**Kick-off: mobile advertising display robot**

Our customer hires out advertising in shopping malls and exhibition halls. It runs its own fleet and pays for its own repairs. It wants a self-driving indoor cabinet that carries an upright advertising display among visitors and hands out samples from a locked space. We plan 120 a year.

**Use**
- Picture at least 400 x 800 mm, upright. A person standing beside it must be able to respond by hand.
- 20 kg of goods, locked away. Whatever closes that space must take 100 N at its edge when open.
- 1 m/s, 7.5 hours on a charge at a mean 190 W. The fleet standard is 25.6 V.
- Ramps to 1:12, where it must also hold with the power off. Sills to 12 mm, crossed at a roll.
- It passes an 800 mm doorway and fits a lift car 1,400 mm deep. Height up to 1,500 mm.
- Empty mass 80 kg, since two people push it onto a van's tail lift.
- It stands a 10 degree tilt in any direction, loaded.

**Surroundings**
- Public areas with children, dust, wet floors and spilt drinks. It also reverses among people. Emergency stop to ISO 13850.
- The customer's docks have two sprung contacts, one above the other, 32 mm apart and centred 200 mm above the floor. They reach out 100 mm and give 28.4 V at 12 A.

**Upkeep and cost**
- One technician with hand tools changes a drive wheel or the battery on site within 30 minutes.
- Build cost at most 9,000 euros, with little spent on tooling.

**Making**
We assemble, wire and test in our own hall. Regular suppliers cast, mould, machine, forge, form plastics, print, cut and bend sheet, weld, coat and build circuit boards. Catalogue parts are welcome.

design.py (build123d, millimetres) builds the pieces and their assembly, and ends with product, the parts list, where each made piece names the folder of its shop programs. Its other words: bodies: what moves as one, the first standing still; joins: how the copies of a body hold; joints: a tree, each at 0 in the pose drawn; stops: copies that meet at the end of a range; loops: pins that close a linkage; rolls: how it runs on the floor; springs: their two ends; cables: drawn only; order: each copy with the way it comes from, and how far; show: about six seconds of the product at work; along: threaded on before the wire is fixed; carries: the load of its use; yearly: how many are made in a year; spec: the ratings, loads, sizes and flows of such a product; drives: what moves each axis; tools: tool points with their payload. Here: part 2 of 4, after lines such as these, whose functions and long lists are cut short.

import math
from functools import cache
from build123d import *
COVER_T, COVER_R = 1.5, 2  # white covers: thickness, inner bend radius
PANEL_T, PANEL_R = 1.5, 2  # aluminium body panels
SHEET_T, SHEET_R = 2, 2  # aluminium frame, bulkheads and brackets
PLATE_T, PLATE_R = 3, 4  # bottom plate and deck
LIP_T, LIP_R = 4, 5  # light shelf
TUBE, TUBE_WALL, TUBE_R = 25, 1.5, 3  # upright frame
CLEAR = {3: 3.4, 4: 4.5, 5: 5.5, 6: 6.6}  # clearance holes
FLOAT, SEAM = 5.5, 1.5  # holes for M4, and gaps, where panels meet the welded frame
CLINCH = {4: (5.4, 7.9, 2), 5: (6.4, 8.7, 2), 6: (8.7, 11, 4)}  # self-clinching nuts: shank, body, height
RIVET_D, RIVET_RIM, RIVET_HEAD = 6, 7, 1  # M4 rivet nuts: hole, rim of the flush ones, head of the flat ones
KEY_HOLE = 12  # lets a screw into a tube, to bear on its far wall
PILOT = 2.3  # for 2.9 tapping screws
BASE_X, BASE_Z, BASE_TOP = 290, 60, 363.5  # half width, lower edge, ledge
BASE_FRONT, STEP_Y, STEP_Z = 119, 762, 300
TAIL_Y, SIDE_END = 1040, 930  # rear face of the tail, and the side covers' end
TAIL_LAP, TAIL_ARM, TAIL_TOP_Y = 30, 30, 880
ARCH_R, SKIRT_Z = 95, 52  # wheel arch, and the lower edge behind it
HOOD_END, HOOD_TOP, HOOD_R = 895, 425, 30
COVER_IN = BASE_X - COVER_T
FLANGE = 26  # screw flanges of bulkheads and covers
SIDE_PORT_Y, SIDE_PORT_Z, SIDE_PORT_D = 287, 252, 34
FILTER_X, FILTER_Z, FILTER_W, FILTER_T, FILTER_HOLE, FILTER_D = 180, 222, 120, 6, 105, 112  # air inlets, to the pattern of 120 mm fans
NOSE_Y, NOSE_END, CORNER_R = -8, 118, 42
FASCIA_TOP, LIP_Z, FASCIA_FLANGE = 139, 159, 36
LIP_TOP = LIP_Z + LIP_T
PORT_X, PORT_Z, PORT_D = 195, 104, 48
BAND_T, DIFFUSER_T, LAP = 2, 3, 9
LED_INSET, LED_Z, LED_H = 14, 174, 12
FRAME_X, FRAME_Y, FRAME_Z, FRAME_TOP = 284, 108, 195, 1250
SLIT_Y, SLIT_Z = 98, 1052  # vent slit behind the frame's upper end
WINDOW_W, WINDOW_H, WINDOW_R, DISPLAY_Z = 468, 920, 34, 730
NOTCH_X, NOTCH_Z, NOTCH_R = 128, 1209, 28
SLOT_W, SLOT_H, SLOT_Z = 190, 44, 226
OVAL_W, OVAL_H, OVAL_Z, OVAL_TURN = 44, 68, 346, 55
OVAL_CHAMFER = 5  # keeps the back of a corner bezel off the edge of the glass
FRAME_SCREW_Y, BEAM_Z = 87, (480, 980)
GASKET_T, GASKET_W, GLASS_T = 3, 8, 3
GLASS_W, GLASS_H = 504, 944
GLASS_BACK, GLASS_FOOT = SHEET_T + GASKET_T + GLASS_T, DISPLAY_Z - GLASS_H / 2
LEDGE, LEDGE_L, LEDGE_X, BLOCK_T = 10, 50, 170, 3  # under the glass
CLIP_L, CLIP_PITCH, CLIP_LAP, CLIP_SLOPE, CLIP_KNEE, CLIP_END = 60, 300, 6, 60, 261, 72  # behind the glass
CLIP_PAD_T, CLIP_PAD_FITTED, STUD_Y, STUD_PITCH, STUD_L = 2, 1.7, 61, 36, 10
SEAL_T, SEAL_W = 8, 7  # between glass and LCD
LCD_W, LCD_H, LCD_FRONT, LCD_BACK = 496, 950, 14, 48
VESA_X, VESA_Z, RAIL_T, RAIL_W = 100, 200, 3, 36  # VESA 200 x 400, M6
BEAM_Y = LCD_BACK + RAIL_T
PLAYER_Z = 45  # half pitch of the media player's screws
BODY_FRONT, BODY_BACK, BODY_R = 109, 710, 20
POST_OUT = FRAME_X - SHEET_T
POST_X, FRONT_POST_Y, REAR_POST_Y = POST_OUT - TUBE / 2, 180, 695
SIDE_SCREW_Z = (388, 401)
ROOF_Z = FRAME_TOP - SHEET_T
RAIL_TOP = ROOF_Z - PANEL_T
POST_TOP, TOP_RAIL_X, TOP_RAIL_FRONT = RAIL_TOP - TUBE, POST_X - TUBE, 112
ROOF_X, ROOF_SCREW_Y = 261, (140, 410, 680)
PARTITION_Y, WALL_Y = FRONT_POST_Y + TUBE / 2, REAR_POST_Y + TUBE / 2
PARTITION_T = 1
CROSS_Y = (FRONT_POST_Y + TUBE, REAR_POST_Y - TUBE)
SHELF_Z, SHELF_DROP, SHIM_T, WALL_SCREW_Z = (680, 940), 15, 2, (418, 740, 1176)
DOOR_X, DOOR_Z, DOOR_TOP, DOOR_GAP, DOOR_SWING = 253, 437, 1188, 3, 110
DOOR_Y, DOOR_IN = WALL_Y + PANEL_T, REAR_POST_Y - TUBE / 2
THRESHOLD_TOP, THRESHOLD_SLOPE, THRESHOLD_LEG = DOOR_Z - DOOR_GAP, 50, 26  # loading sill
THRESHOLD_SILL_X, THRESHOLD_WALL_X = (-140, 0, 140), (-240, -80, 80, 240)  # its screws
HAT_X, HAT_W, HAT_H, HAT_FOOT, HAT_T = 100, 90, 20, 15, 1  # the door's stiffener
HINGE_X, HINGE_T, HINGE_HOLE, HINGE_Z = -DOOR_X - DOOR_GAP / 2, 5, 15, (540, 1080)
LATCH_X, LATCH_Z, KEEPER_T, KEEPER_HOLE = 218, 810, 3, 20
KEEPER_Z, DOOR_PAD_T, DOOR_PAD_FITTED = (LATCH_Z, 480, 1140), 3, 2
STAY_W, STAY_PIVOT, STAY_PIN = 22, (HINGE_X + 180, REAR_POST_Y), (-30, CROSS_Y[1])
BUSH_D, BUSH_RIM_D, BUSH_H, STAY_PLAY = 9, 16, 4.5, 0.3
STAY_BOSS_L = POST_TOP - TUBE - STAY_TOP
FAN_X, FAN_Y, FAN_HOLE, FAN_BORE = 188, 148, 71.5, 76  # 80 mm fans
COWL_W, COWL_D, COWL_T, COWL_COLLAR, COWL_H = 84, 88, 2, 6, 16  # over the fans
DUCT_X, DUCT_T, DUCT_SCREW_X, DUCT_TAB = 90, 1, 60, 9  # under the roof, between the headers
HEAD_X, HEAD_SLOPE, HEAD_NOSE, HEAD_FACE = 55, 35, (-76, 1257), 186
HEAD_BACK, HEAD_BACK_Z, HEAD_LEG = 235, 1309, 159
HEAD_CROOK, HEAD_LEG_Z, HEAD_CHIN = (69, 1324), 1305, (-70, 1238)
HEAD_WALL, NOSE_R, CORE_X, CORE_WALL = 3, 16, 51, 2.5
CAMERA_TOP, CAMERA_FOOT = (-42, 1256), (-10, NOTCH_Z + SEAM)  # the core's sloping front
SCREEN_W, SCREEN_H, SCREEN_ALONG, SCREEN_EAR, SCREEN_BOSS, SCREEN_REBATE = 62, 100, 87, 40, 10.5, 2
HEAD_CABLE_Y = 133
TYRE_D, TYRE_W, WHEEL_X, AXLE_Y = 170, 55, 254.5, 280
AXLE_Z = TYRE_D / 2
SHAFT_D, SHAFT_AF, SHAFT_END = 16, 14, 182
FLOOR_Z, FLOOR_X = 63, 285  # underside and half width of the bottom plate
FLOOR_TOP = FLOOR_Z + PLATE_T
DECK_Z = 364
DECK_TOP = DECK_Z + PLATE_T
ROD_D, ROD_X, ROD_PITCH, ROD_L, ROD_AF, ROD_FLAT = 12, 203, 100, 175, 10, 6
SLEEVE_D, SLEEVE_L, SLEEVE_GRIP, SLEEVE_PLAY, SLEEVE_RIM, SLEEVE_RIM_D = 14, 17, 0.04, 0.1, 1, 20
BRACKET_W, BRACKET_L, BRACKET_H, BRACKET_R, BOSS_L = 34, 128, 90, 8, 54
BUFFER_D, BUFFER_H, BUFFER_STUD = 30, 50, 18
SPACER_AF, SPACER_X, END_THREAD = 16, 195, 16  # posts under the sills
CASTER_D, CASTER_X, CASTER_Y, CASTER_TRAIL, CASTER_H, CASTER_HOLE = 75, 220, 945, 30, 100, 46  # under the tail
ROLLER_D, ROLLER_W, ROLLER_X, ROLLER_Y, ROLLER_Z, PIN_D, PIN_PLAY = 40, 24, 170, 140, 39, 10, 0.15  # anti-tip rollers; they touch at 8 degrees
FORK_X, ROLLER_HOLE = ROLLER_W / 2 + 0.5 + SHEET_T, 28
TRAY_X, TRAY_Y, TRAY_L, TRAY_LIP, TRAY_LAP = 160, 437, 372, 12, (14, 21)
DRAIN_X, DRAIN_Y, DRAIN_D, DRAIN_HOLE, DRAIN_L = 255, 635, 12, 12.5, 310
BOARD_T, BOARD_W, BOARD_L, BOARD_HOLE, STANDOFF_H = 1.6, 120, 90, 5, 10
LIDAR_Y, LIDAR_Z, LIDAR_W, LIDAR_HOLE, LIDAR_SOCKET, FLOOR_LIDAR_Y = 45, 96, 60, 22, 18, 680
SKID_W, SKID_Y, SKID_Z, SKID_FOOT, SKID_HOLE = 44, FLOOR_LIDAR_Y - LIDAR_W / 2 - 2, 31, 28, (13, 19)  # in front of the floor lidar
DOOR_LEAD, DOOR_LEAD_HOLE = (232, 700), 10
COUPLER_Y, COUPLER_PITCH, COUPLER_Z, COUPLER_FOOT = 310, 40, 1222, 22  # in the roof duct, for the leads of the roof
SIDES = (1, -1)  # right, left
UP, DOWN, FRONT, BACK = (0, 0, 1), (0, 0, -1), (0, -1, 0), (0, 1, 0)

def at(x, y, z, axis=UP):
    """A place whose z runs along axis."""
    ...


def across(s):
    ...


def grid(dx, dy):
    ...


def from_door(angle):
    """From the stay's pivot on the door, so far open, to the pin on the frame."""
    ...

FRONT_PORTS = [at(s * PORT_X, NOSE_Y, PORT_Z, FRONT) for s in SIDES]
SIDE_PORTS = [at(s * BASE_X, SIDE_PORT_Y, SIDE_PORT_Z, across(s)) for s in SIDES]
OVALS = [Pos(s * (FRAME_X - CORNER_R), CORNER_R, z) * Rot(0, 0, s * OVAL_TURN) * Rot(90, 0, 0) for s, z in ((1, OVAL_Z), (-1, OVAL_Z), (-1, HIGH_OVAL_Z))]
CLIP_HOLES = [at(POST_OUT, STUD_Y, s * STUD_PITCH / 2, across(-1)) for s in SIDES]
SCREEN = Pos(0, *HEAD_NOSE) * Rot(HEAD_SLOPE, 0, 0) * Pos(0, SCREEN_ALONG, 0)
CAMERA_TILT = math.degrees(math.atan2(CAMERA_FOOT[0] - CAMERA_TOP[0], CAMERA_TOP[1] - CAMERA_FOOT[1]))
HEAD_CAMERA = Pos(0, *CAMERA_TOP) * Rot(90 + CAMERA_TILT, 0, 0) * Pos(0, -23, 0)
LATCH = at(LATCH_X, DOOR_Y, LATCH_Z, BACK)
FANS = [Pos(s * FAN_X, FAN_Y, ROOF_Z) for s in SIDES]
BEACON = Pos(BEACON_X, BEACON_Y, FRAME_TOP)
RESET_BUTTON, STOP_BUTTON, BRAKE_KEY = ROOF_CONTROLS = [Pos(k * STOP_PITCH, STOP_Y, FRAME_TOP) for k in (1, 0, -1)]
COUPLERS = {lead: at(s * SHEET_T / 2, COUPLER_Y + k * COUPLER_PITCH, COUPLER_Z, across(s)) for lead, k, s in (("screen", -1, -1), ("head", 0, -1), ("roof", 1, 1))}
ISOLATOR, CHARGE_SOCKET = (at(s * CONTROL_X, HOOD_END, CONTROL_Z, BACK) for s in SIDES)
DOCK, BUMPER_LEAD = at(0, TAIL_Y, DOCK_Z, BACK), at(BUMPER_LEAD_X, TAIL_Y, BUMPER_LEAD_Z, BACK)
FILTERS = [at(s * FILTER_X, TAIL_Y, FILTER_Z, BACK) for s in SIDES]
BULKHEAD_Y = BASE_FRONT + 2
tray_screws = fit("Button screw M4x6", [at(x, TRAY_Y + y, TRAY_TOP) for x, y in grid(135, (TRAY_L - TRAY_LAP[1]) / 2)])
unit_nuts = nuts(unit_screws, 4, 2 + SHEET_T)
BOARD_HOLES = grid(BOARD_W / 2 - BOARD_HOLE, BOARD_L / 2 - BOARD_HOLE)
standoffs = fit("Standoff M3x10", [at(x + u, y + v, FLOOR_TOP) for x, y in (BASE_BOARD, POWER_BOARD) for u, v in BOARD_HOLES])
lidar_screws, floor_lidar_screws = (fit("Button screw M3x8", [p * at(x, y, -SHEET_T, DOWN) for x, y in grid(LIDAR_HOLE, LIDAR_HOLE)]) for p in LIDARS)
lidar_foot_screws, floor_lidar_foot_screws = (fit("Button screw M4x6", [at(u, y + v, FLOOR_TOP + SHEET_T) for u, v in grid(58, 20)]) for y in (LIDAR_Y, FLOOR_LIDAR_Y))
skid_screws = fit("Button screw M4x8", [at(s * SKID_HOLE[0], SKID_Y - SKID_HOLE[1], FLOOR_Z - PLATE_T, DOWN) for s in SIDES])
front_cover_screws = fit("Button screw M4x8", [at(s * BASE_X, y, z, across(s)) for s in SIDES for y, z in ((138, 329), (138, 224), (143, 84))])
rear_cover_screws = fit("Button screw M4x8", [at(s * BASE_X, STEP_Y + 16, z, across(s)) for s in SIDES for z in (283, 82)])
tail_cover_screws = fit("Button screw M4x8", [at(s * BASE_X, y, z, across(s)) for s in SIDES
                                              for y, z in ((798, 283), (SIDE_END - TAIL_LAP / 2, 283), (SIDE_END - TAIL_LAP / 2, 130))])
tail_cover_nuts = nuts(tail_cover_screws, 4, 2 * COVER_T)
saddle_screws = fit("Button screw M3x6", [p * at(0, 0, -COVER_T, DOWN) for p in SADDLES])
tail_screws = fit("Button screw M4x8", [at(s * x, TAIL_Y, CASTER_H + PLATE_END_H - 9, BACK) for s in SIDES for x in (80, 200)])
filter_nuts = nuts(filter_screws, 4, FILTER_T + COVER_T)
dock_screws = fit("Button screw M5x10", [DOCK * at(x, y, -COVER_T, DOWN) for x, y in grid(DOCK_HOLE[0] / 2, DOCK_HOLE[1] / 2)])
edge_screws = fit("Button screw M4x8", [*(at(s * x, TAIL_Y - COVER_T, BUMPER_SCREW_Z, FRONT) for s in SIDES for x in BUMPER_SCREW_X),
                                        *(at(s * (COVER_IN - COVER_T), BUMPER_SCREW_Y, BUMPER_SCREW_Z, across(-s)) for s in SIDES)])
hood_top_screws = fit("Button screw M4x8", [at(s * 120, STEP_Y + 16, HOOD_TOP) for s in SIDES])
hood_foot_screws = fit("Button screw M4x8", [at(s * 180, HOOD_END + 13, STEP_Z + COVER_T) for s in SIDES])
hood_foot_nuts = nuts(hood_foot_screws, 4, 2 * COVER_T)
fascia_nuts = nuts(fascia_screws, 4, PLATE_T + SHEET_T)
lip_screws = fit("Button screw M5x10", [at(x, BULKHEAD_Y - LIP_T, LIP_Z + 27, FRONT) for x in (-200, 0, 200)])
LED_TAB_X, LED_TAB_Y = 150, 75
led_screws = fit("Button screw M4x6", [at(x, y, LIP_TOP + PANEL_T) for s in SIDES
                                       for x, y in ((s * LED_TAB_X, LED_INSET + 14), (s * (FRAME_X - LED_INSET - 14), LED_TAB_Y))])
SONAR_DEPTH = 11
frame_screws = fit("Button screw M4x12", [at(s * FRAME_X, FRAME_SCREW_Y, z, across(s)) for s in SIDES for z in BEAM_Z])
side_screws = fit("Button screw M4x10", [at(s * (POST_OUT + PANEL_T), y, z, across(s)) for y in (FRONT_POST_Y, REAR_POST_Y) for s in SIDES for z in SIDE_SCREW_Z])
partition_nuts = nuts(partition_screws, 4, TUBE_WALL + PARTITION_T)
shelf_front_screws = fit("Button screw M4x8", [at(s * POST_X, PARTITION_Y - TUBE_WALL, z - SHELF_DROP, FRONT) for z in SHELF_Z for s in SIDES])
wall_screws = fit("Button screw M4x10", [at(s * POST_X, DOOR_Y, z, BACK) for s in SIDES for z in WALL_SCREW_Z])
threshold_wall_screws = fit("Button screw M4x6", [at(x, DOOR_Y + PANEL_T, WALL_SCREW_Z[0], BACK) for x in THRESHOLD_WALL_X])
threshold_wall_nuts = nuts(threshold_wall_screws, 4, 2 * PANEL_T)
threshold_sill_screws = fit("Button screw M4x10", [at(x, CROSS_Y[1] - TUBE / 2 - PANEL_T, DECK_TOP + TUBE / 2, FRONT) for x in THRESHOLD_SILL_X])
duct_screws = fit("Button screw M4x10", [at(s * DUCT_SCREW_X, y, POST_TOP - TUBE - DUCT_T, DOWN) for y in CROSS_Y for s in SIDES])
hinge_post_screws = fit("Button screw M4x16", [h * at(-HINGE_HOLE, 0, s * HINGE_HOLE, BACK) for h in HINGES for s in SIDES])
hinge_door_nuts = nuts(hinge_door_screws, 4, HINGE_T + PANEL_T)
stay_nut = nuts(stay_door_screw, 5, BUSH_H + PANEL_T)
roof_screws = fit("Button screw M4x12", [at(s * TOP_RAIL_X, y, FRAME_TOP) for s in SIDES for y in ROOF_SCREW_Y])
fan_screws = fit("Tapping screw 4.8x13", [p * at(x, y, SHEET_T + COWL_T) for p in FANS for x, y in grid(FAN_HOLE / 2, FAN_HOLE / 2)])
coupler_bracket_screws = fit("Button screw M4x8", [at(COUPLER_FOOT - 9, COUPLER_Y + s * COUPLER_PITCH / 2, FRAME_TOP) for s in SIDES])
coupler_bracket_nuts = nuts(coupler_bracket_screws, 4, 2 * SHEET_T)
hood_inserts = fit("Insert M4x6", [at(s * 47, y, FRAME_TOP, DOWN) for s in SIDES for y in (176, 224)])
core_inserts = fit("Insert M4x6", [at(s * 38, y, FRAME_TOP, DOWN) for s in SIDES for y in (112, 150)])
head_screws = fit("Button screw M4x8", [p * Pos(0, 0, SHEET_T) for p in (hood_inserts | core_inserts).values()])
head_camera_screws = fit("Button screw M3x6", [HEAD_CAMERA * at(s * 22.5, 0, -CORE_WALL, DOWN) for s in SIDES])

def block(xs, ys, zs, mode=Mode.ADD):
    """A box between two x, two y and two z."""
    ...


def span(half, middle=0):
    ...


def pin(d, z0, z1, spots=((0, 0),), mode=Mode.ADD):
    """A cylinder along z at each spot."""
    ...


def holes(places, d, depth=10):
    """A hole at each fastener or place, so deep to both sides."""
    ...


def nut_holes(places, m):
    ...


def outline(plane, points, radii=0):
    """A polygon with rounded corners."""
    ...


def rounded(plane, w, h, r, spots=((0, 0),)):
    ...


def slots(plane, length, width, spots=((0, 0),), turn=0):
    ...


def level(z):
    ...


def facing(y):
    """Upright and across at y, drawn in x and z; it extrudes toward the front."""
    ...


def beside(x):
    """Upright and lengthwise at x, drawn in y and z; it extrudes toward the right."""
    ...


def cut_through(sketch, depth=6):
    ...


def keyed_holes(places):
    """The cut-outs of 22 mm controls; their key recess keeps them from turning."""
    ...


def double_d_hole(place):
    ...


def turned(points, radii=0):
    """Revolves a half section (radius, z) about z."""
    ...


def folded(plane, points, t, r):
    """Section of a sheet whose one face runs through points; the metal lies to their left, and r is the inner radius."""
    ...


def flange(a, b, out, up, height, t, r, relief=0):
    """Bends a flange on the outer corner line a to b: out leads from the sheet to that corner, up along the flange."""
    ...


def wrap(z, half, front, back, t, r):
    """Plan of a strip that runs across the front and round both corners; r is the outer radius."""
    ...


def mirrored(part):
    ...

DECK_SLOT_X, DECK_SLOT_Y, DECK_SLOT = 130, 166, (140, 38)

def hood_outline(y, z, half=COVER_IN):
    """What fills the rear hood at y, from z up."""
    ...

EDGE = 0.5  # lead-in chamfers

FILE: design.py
def make_roller_axle():
    """Clamped between the cheeks of the bracket."""
    with BuildPart() as p:
        pin(PIN_D - PIN_PLAY, SHEET_T - FORK_X, FORK_X - SHEET_T)
        chamfer(p.edges().filter_by(GeomType.CIRCLE), EDGE)
        Hole(CLEAR[5] / 2)
    return p.part


# ================================================================ mounts of the electrics
def make_electronics_tray():
    """Closes the opening in the bottom plate, and lifts out through the hatch."""
    lip = FLOOR_TOP + TRAY_LIP
    with BuildPart() as p:
        extrude(folded(facing(TRAY_Y), [(-TRAY_X, lip), (-TRAY_X, FLOOR_TOP), (TRAY_X, FLOOR_TOP), (TRAY_X, lip)], SHEET_T, SHEET_R), TRAY_L / 2, both=True)
        holes(tray_screws, CLEAR[4], 5)
        nut_holes(unit_nuts, 4)
        holes(standoffs, 4.2, 5)
    return p.part


def make_lidar_bracket():
    """The front lidar stands on one; the floor lidar hangs under another, through the bottom plate."""
    foot = FLOOR_TOP + SHEET_T
    with BuildPart() as p:
        extrude(folded(facing(LIDAR_Y), [(66, foot), (44, foot), (44, LIDAR_Z), (-44, LIDAR_Z), (-44, foot), (-66, foot)], SHEET_T, SHEET_R), 30, both=True)
        holes(lidar_screws, CLEAR[3], 5)
        holes(lidar_foot_screws, CLEAR[4], 5)
    return p.part


def make_lidar_skid():
    """Meets litter before the floor lidar does; it lies in the lidar's blind quarter."""
    with BuildPart() as p:
        extrude(folded(beside(0), [(SKID_Y, SKID_Z), (SKID_Y, FLOOR_Z), (SKID_Y - SKID_FOOT, FLOOR_Z)], PLATE_T, PLATE_R), SKID_W / 2, both=True)
        fillet(p.edges().filter_by(Axis.Y).group_by(Axis.Z)[0], 3)
        holes(skid_screws, CLEAR[4])
    return p.part


def bare_board():
    with BuildPart() as p:
        block(span(BOARD_W / 2), span(BOARD_L / 2), (0, BOARD_T))
        pin(3.2, 0, BOARD_T, BOARD_HOLES, Mode.SUBTRACT)
    return p.part


def make_power_board():
    """Fused 24 V outputs and the 12 V converters."""
    return bare_board()


def make_base_board():
    """Controller for the range sensors, the drive bus, lamps and fans."""
    return bare_board()


# ================================================================ covers of the base
@cache
def make_right_cover():
    bend = COVER_T + COVER_R
    front, top = BASE_FRONT + bend, BASE_TOP - bend
    with BuildPart() as p:
        web = [(front, BASE_Z), (AXLE_Y, BASE_Z), (AXLE_Y, SKIRT_Z), (SIDE_END, SKIRT_Z), (SIDE_END, STEP_Z), (STEP_Y - 0.5, STEP_Z), (STEP_Y - 0.5, top), (front, top)]
        extrude(outline(beside(COVER_IN), web), COVER_T, dir=across(1))
        flange((BASE_X, front + 2, BASE_TOP), (BASE_X, STEP_Y - 0.5, BASE_TOP), UP, across(-1), 18, COVER_T, COVER_R)
        flange((BASE_X, BASE_FRONT, FLOOR_TOP + 1), (BASE_X, BASE_FRONT, top - 1), FRONT, across(-1), 18, COVER_T, COVER_R)
        cut_through(slots(beside(BASE_X), 4 * ARCH_R, 2 * ARCH_R, [(AXLE_Y, AXLE_Z - ARCH_R)], 90))
        holes(SIDE_PORTS, SIDE_PORT_D + 0.6)
        holes(front_cover_screws | rear_cover_screws | tail_cover_screws, CLEAR[4])
        holes(saddle_screws, CLEAR[3])
    return p.part


def make_left_cover():
    return mirrored(make_right_cover())


def make_tail_cover():
    """Wraps round the tail and laps inside the side covers; two arms reach forward under the hood."""
    with BuildPart() as p:
        extrude(wrap(BASE_Z, -COVER_IN, TAIL_Y, STEP_Y + FLANGE + 1, COVER_T, CORNER_R), STEP_Z - BASE_Z, dir=UP)
        cut_through(rounded(beside(0), 400, 600, 8, [(SIDE_END - TAIL_LAP - 200, STEP_Z - TAIL_ARM - 300)]), BASE_X)
        nut_holes(tail_cover_nuts | filter_nuts, 4)
        holes(tail_screws | edge_screws, CLEAR[4])
        holes(dock_screws, CLEAR[5])
        holes(FILTERS, FILTER_D)
        holes([DOCK], 24)
        holes([BUMPER_LEAD], 12)
    return p.part


def make_tail_top():
    """Welded into the tail cover; it ends under the hood, which covers the battery's plugs."""
    x, y, r = COVER_IN - COVER_T, TAIL_Y - COVER_T, CORNER_R - COVER_T
    with BuildPart() as p:
        extrude(outline(level(STEP_Z), [(-x, TAIL_TOP_Y), (x, TAIL_TOP_Y), (x, y), (-x, y)], [0, 0, r, r]), COVER_T, dir=DOWN)
        nut_holes(hood_foot_nuts, 4)
    return p.part


def make_rear_hood():
    foot = STEP_Z + 1
    with BuildPart() as p:
        arch = [(BASE_X, foot), (BASE_X, HOOD_TOP), (-BASE_X, HOOD_TOP), (-BASE_X, foot)]
        extrude(folded(facing(STEP_Y), arch, COVER_T, HOOD_R - COVER_T), HOOD_END - STEP_Y, dir=BACK)
        holes(hood_top_screws, CLEAR[4])
    return p.part


def make_hood_end():
    """Welded into the rear hood; carries the isolator and the charge socket."""
    y = HOOD_END - COVER_T
    with BuildPart() as p:
        extrude(hood_outline(HOOD_END, STEP_Z + COVER_T + COVER_R), COVER_T, dir=FRONT)
        flange((-270, y, STEP_Z), (270, y, STEP_Z), DOWN, BACK, FLANGE, COVER_T, COVER_R)
        double_d_hole(ISOLATOR)
        keyed_holes([CHARGE_SOCKET])
        holes(hood_foot_screws, CLEAR[4])
    return p.part


# ================================================================ nose
def make_fascia():
    """Its flanges stand on the bottom plate and leave room for the lidar; their relief slots nick the lower edge."""
    flat, y = BASE_X - CORNER_R - 8, NOSE_Y + CORNER_R + 8
    with BuildPart() as p:
        extrude(wrap(FLOOR_TOP, BASE_X, NOSE_Y, NOSE_END, SHEET_T, CORNER_R), FASCIA_TOP - FLOOR_TOP, dir=UP)
        for s in SIDES:
            flange((s * 75, NOSE_Y, FLOOR_TOP), (s * flat, NOSE_Y, FLOOR_TOP), DOWN, BACK, FASCIA_FLANGE, SHEET_T, SHEET_R, relief=2)
            flange((s * BASE_X, y, FLOOR_TOP), (s * BASE_X, NOSE_END, FLOOR_TOP), DOWN, across(-s), FASCIA_FLANGE, SHEET_T, SHEET_R, relief=2)
        holes(FRONT_PORTS, PORT_D + 0.6)
        nut_holes(fascia_nuts, 4)
    return p.part


def make_lidar_band():
    """Black acrylic that passes infrared; it laps inside the fascia."""
    with BuildPart() as p:
        extrude(wrap(FASCIA_TOP - LAP, BASE_X - SHEET_T, NOSE_Y + SHEET_T, NOSE_END, BAND_T, CORNER_R - SHEET_T), LIP_Z - 0.5 - FASCIA_TOP + LAP, dir=UP)
    return p.part


def make_light_shelf():
    """Its edge is the silver lip under the amber strip."""
    back = BULKHEAD_Y - LIP_T - LIP_R
    with BuildPart() as p:
        plan = [(-BASE_X, NOSE_Y), (BASE_X, NOSE_Y), (BASE_X, NOSE_END), (-BASE_X, NOSE_END)]
        extrude(outline(level(LIP_Z), plan, [CORNER_R, CORNER_R, 2, 2]), LIP_T, dir=UP)
        flange((-230, BULKHEAD_Y, LIP_Z), (230, BULKHEAD_Y, LIP_Z), BACK, UP, 38, LIP_T, LIP_R, relief=4)
        cut_through(slots(level(LIP_Z), 150, 30, [(s * 130, back - 34) for s in SIDES]))  # air way
        holes(lip_screws, CLEAR[5])
        holes(led_screws, 4, 7)
    return p.part


def make_led_carrier():
    """Holds the LED tape behind the diffuser."""
    half, bend = FRAME_X - LED_INSET, PANEL_T + PANEL_R
    with BuildPart() as p:
        extrude(wrap(LIP_TOP + bend, half, LED_INSET, FRAME_Y, PANEL_T, CORNER_R - LED_INSET), FRAME_Z - LIP_TOP - bend, dir=UP)
        for s in SIDES:
            flange((s * LED_TAB_X - 15, LED_INSET, LIP_TOP), (s * LED_TAB_X + 15, LED_INSET, LIP_TOP), DOWN, BACK, 22, PANEL_T, PANEL_R)
            flange((s * half, LED_TAB_Y - 15, LIP_TOP), (s * half, LED_TAB_Y + 15, LIP_TOP), DOWN, across(-s), 22, PANEL_T, PANEL_R)
        holes(led_screws, CLEAR[4], 5)
    return p.part


def make_diffuser():
    """Amber acrylic; it laps inside the front frame, less so under the camera's bezel."""
    with BuildPart() as p:
        extrude(wrap(LIP_TOP + SEAM, POST_OUT, SHEET_T, NOSE_END, DIFFUSER_T, CORNER_R - SHEET_T), FRAME_Z + LAP - LIP_TOP - SEAM, dir=UP)
        cut_through(rounded(facing(0), SLOT_W + 46, 20, 3, [(0, FRAME_Z + 15)]))
    return p.part


def sonar_cup(d, panel):
    """A conical port, bonded behind a panel whose outer face is z = 0."""
    r = d / 2
    with BuildPart() as p:
        turned([(8.3, -SONAR_DEPTH - 2.5), (r, -SONAR_DEPTH - 2.5), (r, 0.5), (r - 1.5, 0.5), (r - 3.5, -SONAR_DEPTH), (8.3, -SONAR_DEPTH)])
        extrude(slots(level(-panel), d + 24, d + 3), -2.5)
        pin(d - 3.6, -panel - 2.5, 0, mode=Mode.SUBTRACT)
    return p.part


def make_front_cup():
    return sonar_cup(PORT_D, SHEET_T)


def make_side_cup():
    return sonar_cup(SIDE_PORT_D, COVER_T)


# ================================================================ front frame
def oval_section(z):
    """The corner opening at z from the corner's axis: it widens outward, as a hole does that is rolled with the sheet."""
    with BuildSketch(level(z)) as sketch:
        SlotOverall(OVAL_H, OVAL_W, rotation=90)
        scale(by=(z / (CORNER_R - 6), 1, 1))
    return sketch.sketch


def make_front_frame():
    with BuildPart() as p:
        extrude(wrap(FRAME_Z, FRAME_X, 0, FRAME_Y, SHEET_T, CORNER_R), FRAME_TOP - FRAME_Z, dir=UP)
        cut_through(rounded(facing(0), WINDOW_W, WINDOW_H, WINDOW_R, [(0, DISPLAY_Z)]))
        cut_through(rounded(facing(0), 2 * NOTCH_X, 200, NOTCH_R, [(0, NOTCH_Z + 100)]))
        cut_through(slots(facing(0), SLOT_W + 0.6, SLOT_H + 0.6, [(0, SLOT_Z)]))
        cut_through(rounded(beside(0), 40, 400, 2, [(SLIT_Y + 20, SLIT_Z + 200)]), BASE_X)
        for place in OVALS:
            loft([place * oval_section(z) for z in (CORNER_R - 12, CORNER_R + 3)], ruled=True, mode=Mode.SUBTRACT)
        holes(frame_screws, FLOAT)
    return p.part


TROUGH_X = NOTCH_X + 0.5 + CORE_WALL


def make_frame_cap():
    """Welded into the top of the frame at each side of the head, and ground flush."""
    with BuildPart() as p:
        plan = [(TROUGH_X + SEAM, SHEET_T), (POST_OUT, SHEET_T), (POST_OUT, SLIT_Y), (TROUGH_X + SEAM, SLIT_Y)]
        extrude(outline(level(-SHEET_T / 2), plan, [0, CORNER_R - SHEET_T, 0, 0]), SHEET_T, dir=UP)
    return p.part


def make_glass_gasket():
    """Double-sided foam tape that seals the glass to the frame; ledges and clips carry the glass."""
    with BuildPart() as p:
        extrude(rounded(facing(SHEET_T), WINDOW_W + 2 * GASKET_W, WINDOW_H + 2 * GASKET_W, WINDOW_R + GASKET_W, [(0, DISPLAY_Z)]), GASKET_T, dir=BACK)
        cut_through(rounded(facing(0), WINDOW_W, WINDOW_H, WINDOW_R, [(0, DISPLAY_Z)]))
    return p.part


def make_glass_ledge():
    """Square bar, welded behind the frame under the glass."""
    with BuildPart() as p:
        block(span(LEDGE / 2), span(LEDGE / 2), (0, LEDGE_L))
    return p.part


def make_setting_block():
    """Self-adhesive rubber between ledge and glass."""
    with BuildPart() as p:
        extrude(rounded(Plane.XY, LEDGE_L - 4, LEDGE - 2, 1), BLOCK_T)
    return p.part


CLIP_TIP, CLIP_FACE = GLASS_W / 2 - CLIP_LAP, GLASS_BACK + CLIP_PAD_FITTED


def make_glass_clip():
    """Screwed inside the frame's wing; it reaches across the corner and backs the edge of the glass."""
    heel = CLIP_FACE + (POST_OUT - CLIP_KNEE) * math.tan(math.radians(CLIP_SLOPE))
    with BuildPart() as p:
        extrude(folded(Plane.XY, [(CLIP_TIP, CLIP_FACE), (CLIP_KNEE, CLIP_FACE), (POST_OUT, heel), (POST_OUT, CLIP_END)], SHEET_T, SHEET_R), CLIP_L / 2, both=True)
        holes(CLIP_HOLES, CLEAR[6], 5)
    return p.part


def make_clip_pad():
    """Self-adhesive rubber."""
    with BuildPart() as p:
        extrude(rounded(facing(CLIP_FACE), CLIP_LAP, CLIP_L - 4, 1, [(CLIP_TIP + CLIP_LAP / 2, 0)]), CLIP_PAD_T, dir=FRONT)
    return p.part


def make_lcd_seal():
    """Self-adhesive foam on the LCD's rim; it keeps the cooling air and its dust from behind the glass."""
    w, h = 2 * CLIP_TIP - 2, GLASS_H - 2
    with BuildPart() as p:
        extrude(rounded(facing(LCD_FRONT), w, h, SEAL_W + 3, [(0, DISPLAY_Z)]), SEAL_T, dir=FRONT)
        cut_through(rounded(facing(LCD_FRONT), w - 2 * SEAL_W, h - 2 * SEAL_W, 3, [(0, DISPLAY_Z)]), SEAL_T)
    return p.part


CAMERA_W, CAMERA_H = 146, 36


def make_slot_bezel():
    """Recess for the front depth camera; z = 0 is the frame's outer face."""
    with BuildPart() as p:
        extrude(slots(level(1), SLOT_W, SLOT_H), -13.5)
        extrude(rounded(level(-SHEET_T), SLOT_W + 40, SLOT_H + 6, 10), -2.5)
        pin(8, -14.5, -SHEET_T, [(s * 103, 0) for s in SIDES])
        extrude(slots(level(1), SLOT_W - 5, SLOT_H - 5), -11, mode=Mode.SUBTRACT)
        extrude(rounded(level(0), CAMERA_W + 0.6, CAMERA_H + 0.6, 1), -14, mode=Mode.SUBTRACT)
        pin(PILOT, -14.5, -4.5, [(s * 103, 0) for s in SIDES], Mode.SUBTRACT)
    return p.part


def make_oval_bezel():
    """z runs outward from the axis of the frame's corner."""
    inner = CORNER_R - SHEET_T
    with BuildPart() as p:
        extrude(rounded(level(26), 44, OVAL_H + 24, 8), 20)
        chamfer(p.edges().group_by(Axis.Z)[0], OVAL_CHAMFER)
        Cylinder(inner, 2 * OVAL_H, rotation=(90, 0, 0), mode=Mode.INTERSECT)
        extrude(slots(level(26 + OVAL_CHAMFER), OVAL_H - 1, OVAL_W - 3, turn=90), 20)
        Cylinder(CORNER_R + 1, 2 * OVAL_H, rotation=(90, 0, 0), mode=Mode.INTERSECT)
        extrude(slots(level(26), 57, 31, turn=90), 20, mode=Mode.SUBTRACT)
        pin(PILOT, 26, 35, [(0, s * 36) for s in SIDES], Mode.SUBTRACT)
    return p.part


def make_display_rail():
    """Joins the LCD's VESA points to the two beams."""
    reach = (BEAM_Z[1] - BEAM_Z[0]) / 2
    with BuildPart() as p:
        extrude(rounded(Plane.XY, RAIL_W, 2 * reach + RAIL_W, 5), RAIL_T)
        for d, y in ((CLINCH[6][0], reach), (CLEAR[6], VESA_Z), (CLINCH[4][0], PLAYER_Z)):
            pin(d, 0, RAIL_T, [(0, s * y) for s in SIDES], Mode.SUBTRACT)
    return p.part


# ================================================================ upright frame
POST_L, CROSS_L = POST_TOP - DECK_TOP, 2 * POST_OUT
BEAM_L, STUB_X = CROSS_L - 2 * RIVET_HEAD, POST_X - RIVET_HEAD  # the front frame slides past them, onto the heads of four rivet nuts
STUB_L, TOP_RAIL_L = PARTITION_Y - 2 * TUBE - BEAM_Y, WALL_Y - TOP_RAIL_FRONT
RIGHT_NUTS = [("x", z - DECK_TOP, "nut") for z in SIDE_SCREW_Z]
LEFT_NUTS = [("-x", z - DECK_TOP, "nut") for z in SIDE_SCREW_Z]
WALL_NUTS = [("y", z - DECK_TOP, "nut") for z in WALL_SCREW_Z]
SHELF_SCREW_Z = [z - SHELF_DROP for z in SHELF_Z]
SILL_HOLES = [("y", POST_OUT + s * SPACER_X, what) for s in SIDES for what in (CLEAR[6], "key")]


def keyed(face, heights):
    """Holes of a post for M4 screws that go in through this face."""
    return [(face, z - DECK_TOP, what) for z in heights for what in (FLOAT, "key")]


# length, and holes as (face, distance from the end, what): a rivet nut's hole or a key hole in that wall, or a bore through both
TUBES = {
    "front post": (POST_L, RIGHT_NUTS + LEFT_NUTS + keyed("-y", [*SHELF_SCREW_Z, *WALL_SCREW_Z])),
    "latch post": (POST_L, RIGHT_NUTS + WALL_NUTS + keyed("y", SHELF_SCREW_Z) + [("-y", z + s * KEEPER_HOLE - DECK_TOP, "nut") for z in KEEPER_Z for s in SIDES]),
    "hinge post": (POST_L, LEFT_NUTS + WALL_NUTS + keyed("y", SHELF_SCREW_Z) + [("y", z + s * HINGE_HOLE - DECK_TOP, "nut") for z in HINGE_Z for s in SIDES]),
    "sill": (CROSS_L, SILL_HOLES),
    "door sill": (CROSS_L, SILL_HOLES + [("-x", POST_OUT + x, "nut") for x in THRESHOLD_SILL_X]),
    "header": (CROSS_L, [("-y", POST_OUT + s * DUCT_SCREW_X, "nut") for s in SIDES]),
    "display beam": (BEAM_L, [("y", BEAM_L / 2 + s * VESA_X, what) for s in SIDES for what in (CLEAR[6], "key")]),
    "beam stub": (STUB_L, [("x", FRAME_SCREW_Y - BEAM_Y - TUBE, "flat nut")]),
    "top rail": (TOP_RAIL_L, [("y", y - TOP_RAIL_FRONT, "nut") for y in ROOF_SCREW_Y]),
}
FACES = {"x": (1, 0, 0), "-x": (-1, 0, 0), "y": (0, 1, 0), "-y": (0, -1, 0)}
WALL_HOLES = {"key": KEY_HOLE, "flat nut": RIVET_D}


def tube(name):
    length, drilled = TUBES[name]
    with BuildPart() as p:
        extrude(rounded(Plane.XY, TUBE, TUBE, TUBE_R), length)
        extrude(rounded(Plane.XY, TUBE - 2 * TUBE_WALL, TUBE - 2 * TUBE_WALL, TUBE_R - TUBE_WALL), length, mode=Mode.SUBTRACT)
        for face, z, what in drilled:
            x, y, _ = way = FACES[face]
            with Locations(at(x * TUBE / 2, y * TUBE / 2, z, way)):
                if what == "nut":
                    CounterSinkHole(RIVET_D / 2, RIVET_RIM / 2, 5, 90)
                else:
                    Hole(WALL_HOLES[what] / 2, 5) if what in WALL_HOLES else Hole(what / 2, TUBE + 1)
    return p.part


def make_front_post():
    return tube("front post")


def make_latch_post():
    return tube("latch post")


def make_hinge_post():
    return tube("hinge post")


def make_sill():
    return tube("sill")


def make_door_sill():
    return tube("door sill")


def make_header():
    return tube("header")


def make_display_beam():
    return tube("display beam")


def make_beam_stub():
    return tube("beam stub")


def make_top_rail():
    return tube("top rail")


def make_stay_boss():
    """Welded under the rear header; tapped M5 through."""
    with BuildPart() as p:
        pin(BUSH_RIM_D, 0, STAY_BOSS_L)
        Hole(2.5)
    return p.part

# ================================================================ black body
@cache
def make_right_side():
    """Rolls over at the top, under the roof; the front flange is parted for the beam stubs."""
    x, foot, bend = POST_OUT + PANEL_T, DECK_Z + 0.5, PANEL_T + PANEL_R
    ends = [DECK_TOP + 2, *(z + s * 18 for z in BEAM_Z for s in (-1, 1)), POST_TOP]
    with BuildPart() as p:
        extrude(folded(facing(BODY_BACK), [(x, foot), (x, ROOF_Z), (TOP_RAIL_X - 10, ROOF_Z)], PANEL_T, BODY_R - PANEL_T), BODY_BACK - BODY_FRONT - bend, dir=FRONT)
        for z0, z1 in zip(ends[::2], ends[1::2]):
            flange((x, BODY_FRONT, z0), (x, BODY_FRONT, z1), FRONT, across(-1), 16, PANEL_T, PANEL_R)
        holes(side_screws | roof_screws, FLOAT)
    return p.part


def make_left_side():
    return mirrored(make_right_side())


def make_roof():
    """The flange at its front stiffens it under the head."""
    front = SLIT_Y + SEAM
    with BuildPart() as p:
        extrude(rounded(level(ROOF_Z), 2 * ROOF_X, BODY_BACK - front, 3, [(0, (front + BODY_BACK) / 2)]), SHEET_T)
        flange((-228, front, FRAME_TOP), (228, front, FRAME_TOP), FRONT, DOWN, 24, SHEET_T, SHEET_R, relief=2)
        holes(FANS, FAN_BORE)
        holes(roof_screws, FLOAT)
        holes(head_screws | coupler_bracket_screws, CLEAR[4])
        holes(fan_screws, CLEAR[5])
        keyed_holes(ROOF_CONTROLS)
        holes([BEACON], 16.5)
        holes([at(0, HEAD_CABLE_Y, ROOF_Z)], 30)
    return p.part


def make_fan_cowl():
    """Bedded in sealant on the roof: its collar and cap keep spills and fingers out, and the air leaves between them."""
    with BuildPart() as p:
        extrude(rounded(Plane.XY, COWL_W, COWL_W, 6), COWL_T)
        pin(FAN_BORE + 2 * COWL_T, 0, COWL_H)
        with Locations((0, 0, (COWL_COLLAR + COWL_H - COWL_T) / 2)), PolarLocations(FAN_BORE / 2, 6):
            Box(20, 35, COWL_H - COWL_T - COWL_COLLAR, mode=Mode.SUBTRACT)
        pin(COWL_D, COWL_H - COWL_T, COWL_H)
        fillet(p.edges().sort_by(Axis.Z)[-1], 1)
        pin(FAN_BORE, 0, COWL_H - COWL_T, mode=Mode.SUBTRACT)
        pin(CLEAR[5], 0, COWL_T, grid(FAN_HOLE / 2, FAN_HOLE / 2), Mode.SUBTRACT)
    return p.part


def make_coupler_bracket():
    """Hangs under the roof with the sockets of all that the roof carries."""
    with BuildPart() as p:
        angle = [(COUPLER_FOOT, ROOF_Z), (-SHEET_T / 2, ROOF_Z), (-SHEET_T / 2, COUPLER_Z - COUPLER_PITCH / 2)]
        extrude(folded(facing(COUPLER_Y), angle, SHEET_T, SHEET_R), len(COUPLERS) * COUPLER_PITCH / 2, both=True)
        fillet(p.edges().filter_by(Axis.X).group_by(Axis.Z)[0], 5)
        keyed_holes(COUPLERS.values())
        nut_holes(coupler_bracket_nuts, 4)
    return p.part


def make_roof_duct():
    """Screwed under both headers, above the door's opening; it shuts the roof's plugs, leads and controls off from the cargo."""
    floor, r, (front, rear) = POST_TOP - TUBE - DUCT_T, 1.5 * DUCT_T, CROSS_Y
    with BuildPart() as p:
        extrude(rounded(level(floor), 2 * (DUCT_X - DUCT_T - r), rear - front + 2 * DUCT_TAB, 5, [(0, (front + rear) / 2)]), DUCT_T)
        for s in SIDES:
            flange((s * DUCT_X, front + TUBE / 2 + SEAM, floor), (s * DUCT_X, rear - TUBE / 2 - SEAM, floor), across(s), UP, ROOF_Z - SEAM - floor, DUCT_T, r)
        cut_through(rounded(level(floor), 2 * BUSH_RIM_D, TUBE, 5, [STAY_PIN]))
        holes(duct_screws, FLOAT)
    return p.part


def make_partition():
    """Parts the display bay from the cargo space."""
    low, high = DECK_TOP + TUBE + 1, POST_TOP - TUBE - 1
    with BuildPart() as p:
        extrude(rounded(facing(PARTITION_Y), 2 * POST_OUT - 1, high - low, 2, [(0, (low + high) / 2)]), PARTITION_T, dir=BACK)
        holes([at(s * VESA_X, PARTITION_Y, z, BACK) for s in SIDES for z in BEAM_Z], KEY_HOLE)  # for the driver, to the display's screws
        nut_holes(partition_nuts, 4)
        holes(shelf_front_screws, FLOAT)
    return p.part


def make_shelf():
    """z = 0 is its top; shims take up its play between the posts."""
    front, rear, x, bend = PARTITION_Y + PARTITION_T, DOOR_IN - SHIM_T, POST_OUT - SEAM, PANEL_T + PANEL_R
    with BuildPart() as p:
        block(span(x - bend), (front + bend, rear - bend), (-PANEL_T, 0))
        for s, y in zip(SIDES, (rear, front)):
            flange((bend - x, y, 0), (x - bend, y, 0), (0, s, 0), DOWN, 25, PANEL_T, PANEL_R)
            flange((s * x, front + 8, 0), (s * x, rear - 8, 0), across(s), DOWN, 25, PANEL_T, PANEL_R)
            nut_holes([at(k * POST_X, y, -SHELF_DROP, BACK) for k in SIDES], 4)
    return p.part


def make_rear_wall():
    r, low, high = BODY_R - PANEL_T, THRESHOLD_TOP - PANEL_T - PANEL_R, DOOR_TOP + DOOR_GAP
    with BuildPart() as p:
        shape = [(-POST_OUT + 0.3, DECK_TOP + 0.5), (POST_OUT - 0.3, DECK_TOP + 0.5), (POST_OUT - 0.3, RAIL_TOP - 0.3), (-POST_OUT + 0.3, RAIL_TOP - 0.3)]
        extrude(outline(facing(WALL_Y), shape, [1, 1, r, r]), PANEL_T, dir=BACK)
        cut_through(rounded(facing(WALL_Y), 2 * (DOOR_X + DOOR_GAP), high - low, 2, [(0, (low + high) / 2)]))
        holes(wall_screws | hinge_post_screws, FLOAT)
        nut_holes(threshold_wall_nuts, 4)
    return p.part


def make_threshold():
    """A ramp from the steel sill over the rear wall's edge, screwed to both; the door switch lies under it."""
    front, knee, top = CROSS_Y[1] - TUBE / 2, DECK_TOP + TUBE + 1, THRESHOLD_TOP - PANEL_T
    crest = front + (top - knee) / math.tan(math.radians(THRESHOLD_SLOPE))
    with BuildPart() as p:
        profile = [(front, DECK_TOP + 4), (front, knee), (crest, top), (DOOR_Y, top), (DOOR_Y, THRESHOLD_TOP - THRESHOLD_LEG)]
        extrude(folded(beside(0), profile, PANEL_T, PANEL_R), DOOR_X + DOOR_GAP - SEAM, both=True)
        holes(threshold_sill_screws | threshold_wall_screws, FLOAT, 5)
    return p.part


def make_door():
    bend, depth = PANEL_T + PANEL_R, DOOR_Y - DOOR_IN - DOOR_PAD_FITTED
    with BuildPart() as p:
        block(span(DOOR_X - bend), (WALL_Y, DOOR_Y), (DOOR_Z + bend, DOOR_TOP - bend))
        for s, z in zip(SIDES, (DOOR_TOP, DOOR_Z)):
            flange((s * DOOR_X, DOOR_Y, DOOR_Z + bend + 1), (s * DOOR_X, DOOR_Y, DOOR_TOP - bend - 1), across(s), FRONT, depth, PANEL_T, PANEL_R)
            flange((bend + 1 - DOOR_X, DOOR_Y, z), (DOOR_X - bend - 1, DOOR_Y, z), (0, 0, s), FRONT, depth, PANEL_T, PANEL_R)
        double_d_hole(LATCH)
        nut_holes(hinge_door_nuts, 4)
        nut_holes(stay_nut, 5)
    return p.part


def make_door_stiffener():
    """A hat, spot-welded behind the door; with the skin it makes a tube that keeps the open door from twisting."""
    x, y, foot, end = HAT_W / 2, WALL_Y - HAT_H, HAT_W / 2 + HAT_FOOT, 5
    hat = [(foot, WALL_Y), (x, WALL_Y), (x, y), (-x, y), (-x, WALL_Y), (-foot, WALL_Y)]
    with BuildPart() as p:
        extrude(folded(level(DOOR_Z + end), hat, HAT_T, 1.5 * HAT_T), DOOR_TOP - DOOR_Z - 2 * end, dir=UP)
    return p.part


KEEPER_X = (DOOR_X - 12, POST_OUT - 2)


def make_keeper():
    """The cam turns in front of the middle one; the door shuts on pads behind the other two."""
    with BuildPart() as p:
        extrude(rounded(facing(DOOR_IN), KEEPER_X[1] - KEEPER_X[0], 2 * KEEPER_HOLE + 20, 3, [(sum(KEEPER_X) / 2, 0)]), KEEPER_T, dir=FRONT)
        holes([at(POST_X, DOOR_IN, s * KEEPER_HOLE, FRONT) for s in SIDES], CLEAR[4])
    return p.part


def make_door_pad():
    """Self-adhesive foam."""
    with BuildPart() as p:
        extrude(rounded(facing(DOOR_IN), 13, 50, 2, [(KEEPER_X[0] + 8.5, 0)]), DOOR_PAD_T, dir=BACK)
    return p.part


def make_door_stay():
    """Turns on the door and slides on the frame's pin; the slot's end stops the door."""
    shut, wide = from_door(0).length - 4, from_door(DOOR_SWING).length - STAY_PLAY / 2
    with BuildPart() as p:
        extrude(slots(Plane.XY, wide + STAY_W + 4, STAY_W, [(wide / 2 + 2, 0)]), SHEET_T)
        Hole((BUSH_D + STAY_PLAY) / 2)
        cut_through(slots(Plane.XY, wide - shut + BUSH_D + STAY_PLAY, BUSH_D + STAY_PLAY, [((shut + wide) / 2, 0)]))
    return p.part


BUSH_RIM = BUSH_H - SHEET_T - STAY_PLAY


def make_stay_bush():
    """Its screw clamps it and leaves the stay free."""
    with BuildPart() as p:
        turned([(CLEAR[5] / 2, 0), (BUSH_RIM_D / 2, 0), (BUSH_RIM_D / 2, BUSH_RIM), (BUSH_D / 2, BUSH_RIM), (BUSH_D / 2, BUSH_H - 0.2), (BUSH_D / 2 - 0.2, BUSH_H),
                (CLEAR[5] / 2, BUSH_H)])
    return p.part


# ================================================================ head
def insert_bosses(inserts, top):
    spots = [(p.position.X, p.position.Y) for p in inserts.values()]
    pin(11, FRAME_TOP, top, spots)
    pin(5, FRAME_TOP, FRAME_TOP + 8, spots, Mode.SUBTRACT)


def nose_corners(inset):
    """What the two round corners of the hood's nose take off, so far inside its skin."""
    plane = Plane((0, *HEAD_NOSE), x_dir=(1, 0, 0), z_dir=Vector(0, *HEAD_NOSE) - Vector(0, *HEAD_CHIN))
    x, r = HEAD_X - NOSE_R, NOSE_R - inset
    with BuildSketch(plane) as sketch:
        with Locations(*[(s * (x + NOSE_R), 0) for s in SIDES]):
            Rectangle(2 * NOSE_R, 2 * NOSE_R)
        with Locations(*[(s * x, NOSE_R) for s in SIDES]):
            Circle(r, mode=Mode.SUBTRACT)
    return sketch.sketch


def make_head_hood():
    """The silver roof of the head: it rises from the nose with the screen, and comes down behind as a leg."""
    apex = Vector(HEAD_NOSE) + Vector(HEAD_FACE, 0).rotate(Axis.Z, HEAD_SLOPE)
    crown = [HEAD_CHIN, HEAD_NOSE, (apex.X, apex.Y), (HEAD_BACK, HEAD_BACK_Z)]
    with BuildPart() as p:
        side = [*crown, (HEAD_BACK, FRAME_TOP), (HEAD_LEG, FRAME_TOP), (HEAD_LEG, HEAD_LEG_Z), HEAD_CROOK]
        extrude(outline(beside(0), side, [0, 6, 8, 12, 0, 0, 3, 5]), HEAD_X, both=True)
        with BuildSketch(beside(0)) as room:
            add(outline(Plane.XY, [(HEAD_CHIN[0] + 12, NOTCH_Z - 10), *crown[1:], (HEAD_BACK, NOTCH_Z - 10)], [0, 6, 8, 12, 0]))
            offset(amount=-HEAD_WALL)
        fillet([e for e in p.edges() if abs(e.center().X) > HEAD_X - 0.1 and room.sketch.distance_to(Pos(-e.center().X, 0, 0) * Vertex(e.center())) > 2], 3)
        cut_through(nose_corners(0), 50)
        with BuildPart(mode=Mode.SUBTRACT):
            extrude(room.sketch, CORE_X + 0.5, both=True)
            cut_through(nose_corners(HEAD_WALL + 0.2), 70)
        for x, y, _ in (place.position for place in hood_inserts.values()):
            block((x, math.copysign(CORE_X + 1, x)), span(5.5, y), (FRAME_TOP, HEAD_BACK_Z))
        insert_bosses(hood_inserts, HEAD_BACK_Z)
        with Locations(*[SCREEN * Pos(x, y, -SCREEN_BOSS / 2 - 1) for x, y in grid(SCREEN_EAR, SCREEN_EAR)]):
            Cylinder(3.5, SCREEN_BOSS - 2)
        holes([SCREEN * Pos(x, y, -SCREEN_BOSS) for x, y in grid(SCREEN_EAR, SCREEN_EAR)], PILOT, SCREEN_BOSS - 1.8)
        cut_through(rounded(Plane(SCREEN), SCREEN_W + 1, SCREEN_H + 1, 3))
        cut_through(rounded(Plane(SCREEN), SCREEN_W + 1 + 2 * SCREEN_REBATE, SCREEN_H + 1 + 2 * SCREEN_REBATE, 3 + SCREEN_REBATE), 1)  # the seam round the screen
    return p.part


def make_head_base():
    """The black core under the hood, with the trough that lines the frame's notch."""
    floor, back, wall = CAMERA_FOOT[1], SLIT_Y + 0.5, CORE_WALL
    with BuildPart() as p:
        lining = [(TROUGH_X - wall, FRAME_TOP), (TROUGH_X - wall, floor), (wall - TROUGH_X, floor), (wall - TROUGH_X, FRAME_TOP)]
        extrude(folded(facing(back), lining, wall, NOTCH_R), back - SHEET_T - SEAM, dir=FRONT)
        extrude(outline(facing(back), lining, [0, NOTCH_R, NOTCH_R, 0]), wall, dir=FRONT)
        side = [(-54, 1249), CAMERA_TOP, CAMERA_FOOT, (back, floor), (back, FRAME_TOP), (HEAD_LEG + 5, FRAME_TOP), (HEAD_LEG + 5, 1316), (70, 1334), (-56, 1253)]
        extrude(outline(beside(0), side), CORE_X, both=True)
        shift = wall / math.cos(math.radians(CAMERA_TILT))
        room = [(CAMERA_TOP[0] + shift, CAMERA_TOP[1]), (CAMERA_FOOT[0] + shift - wall * math.tan(math.radians(CAMERA_TILT)), floor + wall), (back - wall, floor + wall),
                (back - wall, FRAME_TOP + wall), (HEAD_LEG + 5 - wall, FRAME_TOP + wall), (HEAD_LEG + 5 - wall, 1340), (CAMERA_TOP[0] + shift, 1340)]
        extrude(outline(beside(0), room), CORE_X - wall, both=True, mode=Mode.SUBTRACT)
        insert_bosses(core_inserts, FRAME_TOP + 10)
        cut_through(slots(beside(0), 40, 7, [(y, 1238) for y in (10, 42, 74)], 48), CORE_X + 1)  # vents
        holes([at(0, HEAD_CABLE_Y, FRAME_TOP)], 24)  # keeps the leads off the edge of the roof's hole
        holes([HEAD_CAMERA], 14, 4)
        holes(head_camera_screws, CLEAR[3], 4)
    return p.part


# ================================================================ bought: hub motor, z outward from the tyre's middle
RIM_R, STATOR_R, BEARING_Z = 62, 50, (-22, 9)  # two 6003 bearings


def make_hub_shaft():
    """Hollow for the leads of motor and brake; 16 mm with two flats."""
    end, shoulder = SHAFT_END - WHEEL_X, ROD_X + BRACKET_W / 2 - WHEEL_X
    with BuildPart() as p:
        turned([(4.5, end), (SHAFT_D / 2 - EDGE, end), (SHAFT_D / 2, end + EDGE), (SHAFT_D / 2, shoulder), (10, shoulder), (10, -22), (8.5, -22), (8.5, -12), (10, -12),
                (10, 9), (8.5, 9), (8.5, 18), (0, 18), (0, -2), (4.5, -2)])
        for s in SIDES:
            block(span(10), (s * SHAFT_AF / 2, s * 10), (end, shoulder), Mode.SUBTRACT)
    return p.part


def make_hub_stator():
    """27 wound teeth on a web."""
    with BuildPart() as p:
        turned([(10, 3), (34, 3), (34, -12), (STATOR_R, -12), (STATOR_R, 9), (34, 9), (34, 8), (10, 8)])
        with PolarLocations(STATOR_R - 5, 27):
            Box(14, 2.5, 40, mode=Mode.SUBTRACT)
    return p.part


def make_hub_encoder():
    """Board with the Hall sensors and the magnetic encoder."""
    with BuildPart() as p:
        turned([(23, 8), (33, 8), (33, 9.6), (23, 9.6)])
        with PolarLocations(28, 3):
            with Locations((0, 0, 10)):
                Box(5, 5, 1)
    return p.part


def make_hub_brake():
    """Coil, springs and armature plate; drawn as released, 0.2 off the lining."""
    with BuildPart() as p:
        turned([(10, 3), (33.5, 3), (33.5, -13), (52, -13), (52, -17), (23, -17), (23, -11.5), (10, -11.5)])
    return p.part


def make_hub_brake_disc():
    """The lining inside the hub's cover."""
    with BuildPart() as p:
        turned([(30, -21), (52, -21), (52, -17.2), (30, -17.2)])
    return p.part


def make_hub_magnets():
    with BuildPart() as p:
        turned([(STATOR_R + 0.6, -12), (54, -12), (54, 9), (STATOR_R + 0.6, 9)])
    return p.part


def make_hub_shell():
    """Rotor and rim, dished round a domed centre."""
    with BuildPart() as p:
        turned([(0, 24.5), (16, 24.5), (30, 22), (37, 14), (48, 14), (50, 19), (54, 19), (56, 25), (RIM_R, 25), (RIM_R, 22), (RIM_R - 2, 22), (RIM_R - 2, -22),
                (RIM_R, -22), (RIM_R, -25),
                (54, -25), (54, 11), (22, 11), (22, 9), (17.5, 9), (17.5, 19), (14, 19), (14, 21), (0, 21)], [0, 20, 8, 2, 1, 1, 1, 1.5] + [0] * 15)
    return p.part


def make_hub_cap():
    """The bright button in the middle of the wheel."""
    with BuildPart() as p:
        pin(16, 24.5, 26)
        fillet(p.edges().sort_by(Axis.Z)[-1], 1)
    return p.part


def make_hub_cover():
    with BuildPart() as p:
        turned([(15, -26), (22, -26), (23, -25), (54, -25), (54, -21), (22, -21), (22, -12), (17.5, -12), (17.5, -22), (15, -22)])
    return p.part


def make_hub_seal():
    with BuildPart() as p:
        turned([(10.05, -26), (15, -26), (15, -22.5), (10.05, -22.5)])
    return p.part


def make_bearing_inner():
    with BuildPart() as p:
        turned([(8.5, 0), (11.4, 0), (11.4, 10), (8.5, 10)])
    return p.part


def make_bearing_outer():
    with BuildPart() as p:
        turned([(11.45, 0.3), (14.6, 0.3), (14.6, 0), (17.5, 0), (17.5, 10), (14.6, 10), (14.6, 9.7), (11.45, 9.7)])
    return p.part


def make_tyre():
    r, w = TYRE_D / 2, TYRE_W / 2
    half = [(RIM_R - 2, 22), (RIM_R, 22), (RIM_R, 25), (RIM_R + 3, w - 1), (RIM_R + 9, w - 1), (RIM_R + 10, w), (r, w)]
    with BuildPart() as p:
        turned(half + [(x, -z) for x, z in half[::-1]], [0] * 6 + [9, 9] + [0] * 6)
    return p.part


# ================================================================ bought: casters, buffers, door furniture
def make_caster_plate():
    with BuildPart() as p:
        extrude(rounded(level(CASTER_H - 3), CASTER_HOLE + 16, CASTER_HOLE + 16, 6), 3)
        pin(44, CASTER_H - 9, CASTER_H - 3)
        pin(CLEAR[6], CASTER_H - 3, CASTER_H, grid(CASTER_HOLE / 2, CASTER_HOLE / 2), Mode.SUBTRACT)
        pin(12, CASTER_H - 19, CASTER_H - 9)
        pin(24, CASTER_H - 22, CASTER_H - 19)
    return p.part


def make_caster_fork():
    top, axle = CASTER_H - 9.05, CASTER_D / 2
    with BuildPart() as p:
        pin(44, top - 9.9, top)
        for x in (14, -16.5):
            extrude(outline(beside(x), [(-14, top - 5), (14, top - 5), (CASTER_TRAIL + 13, axle - 9), (CASTER_TRAIL - 7, axle - 9)], [0, 0, 6, 6]), 2.5, dir=across(1))
        with Locations(at(0, CASTER_TRAIL, axle, across(1))):
            Cylinder(4, 36)
        pin(12.1, top - 10, top, mode=Mode.SUBTRACT)
    return p.part


def make_caster_wheel():
    with BuildPart() as p:
        turned([(4.05, -13.8), (10, -13.8), (12, -6), (26, -6), (28, -12.5), (CASTER_D / 2, -12.5), (CASTER_D / 2, 12.5), (28, 12.5), (26, 6), (12, 6), (10, 13.8),
                (4.05, 13.8)], [0] * 5 + [5, 5] + [0] * 5)
    return p.part


def make_sleeve():
    """Flanged plain bush; its rim stands on z = 0, and the small end has a lead-in."""
    r, bore, end = (SLEEVE_D + SLEEVE_GRIP) / 2, (ROD_D + SLEEVE_PLAY) / 2, SLEEVE_RIM - SLEEVE_L
    with BuildPart() as p:
        turned([(bore, SLEEVE_RIM - EDGE), (bore + EDGE, SLEEVE_RIM), (SLEEVE_RIM_D / 2, SLEEVE_RIM), (SLEEVE_RIM_D / 2, 0), (r, 0), (r, end + 1), (r - 0.3, end),
                (bore + 0.3, end), (bore, end + 0.3)])
    return p.part


def make_buffer():
    with BuildPart() as p:
        pin(BUFFER_D, -BUFFER_H, 0)
        fillet(p.edges().sort_by(Axis.Z)[0], 3)
        pin(6, 0, BUFFER_STUD)
    return p.part


def make_tube_plug():
    """Its ribs are 0.4 over the tube's bore; they are drawn as squeezed."""
    bore = TUBE - 2 * TUBE_WALL
    with BuildPart() as p:
        extrude(rounded(Plane.XY, TUBE, TUBE, TUBE_R), -2.5)
        extrude(rounded(Plane.XY, bore - 3, bore - 3, 1), 12)
        for z in (3, 6.5, 10):
            extrude(rounded(level(z), bore, bore, 2), 1)
        extrude(rounded(Plane.XY, bore - 6, bore - 6, 1), 12, mode=Mode.SUBTRACT)
    return p.part


def make_deck_grommet():
    """A length of U trim round the edge of a cable slot."""
    length, width = DECK_SLOT
    with BuildPart() as p:
        extrude(slots(Plane.XY, length, width), PLATE_T)
        for z in (-1.5, PLATE_T):
            extrude(slots(level(z), length + 3, width + 3), 1.5)
        cut_through(slots(Plane.XY, length - 4, width - 4))
    return p.part


def make_door_lead_grommet():
    """z = 0 is the deck's underside."""
    r, t = DOOR_LEAD_HOLE / 2, PLATE_T
    with BuildPart() as p:
        turned([(r - 1.5, -1.5), (r + 2, -1.5), (r + 2, 0), (r, 0), (r, t), (r + 2, t), (r + 2, t + 1.5), (r - 1.5, t + 1.5)])
    return p.part


def make_floor_drain():
    """Its flange is sealed to the deck, and its hose ends under the bottom plate; they are drawn in one."""
    r = DRAIN_D / 2
    with BuildPart() as p:
        turned([(r - 1.5, -DRAIN_L), (r, -DRAIN_L), (r, 0), (r + 6, 0), (r + 6, 0.5), (r + 4, 1), (r, 1), (r - 1.5, -0.5)])
    return p.part


def make_air_filter():
    """Frame and grille, with the mat between them."""
    with BuildPart() as p:
        extrude(rounded(Plane.XY, FILTER_W, FILTER_W, 6), FILTER_T)
        pin(FILTER_D, 0, FILTER_T - 2, mode=Mode.SUBTRACT)
        for k, length in enumerate((60, 84, 98, 106, 108, 106, 98, 84, 60), -4):
            cut_through(slots(level(FILTER_T), length, 8, [(0, 11 * k)]))
        pin(CLEAR[4], 0, FILTER_T, grid(FILTER_HOLE / 2, FILTER_HOLE / 2), Mode.SUBTRACT)
    return p.part
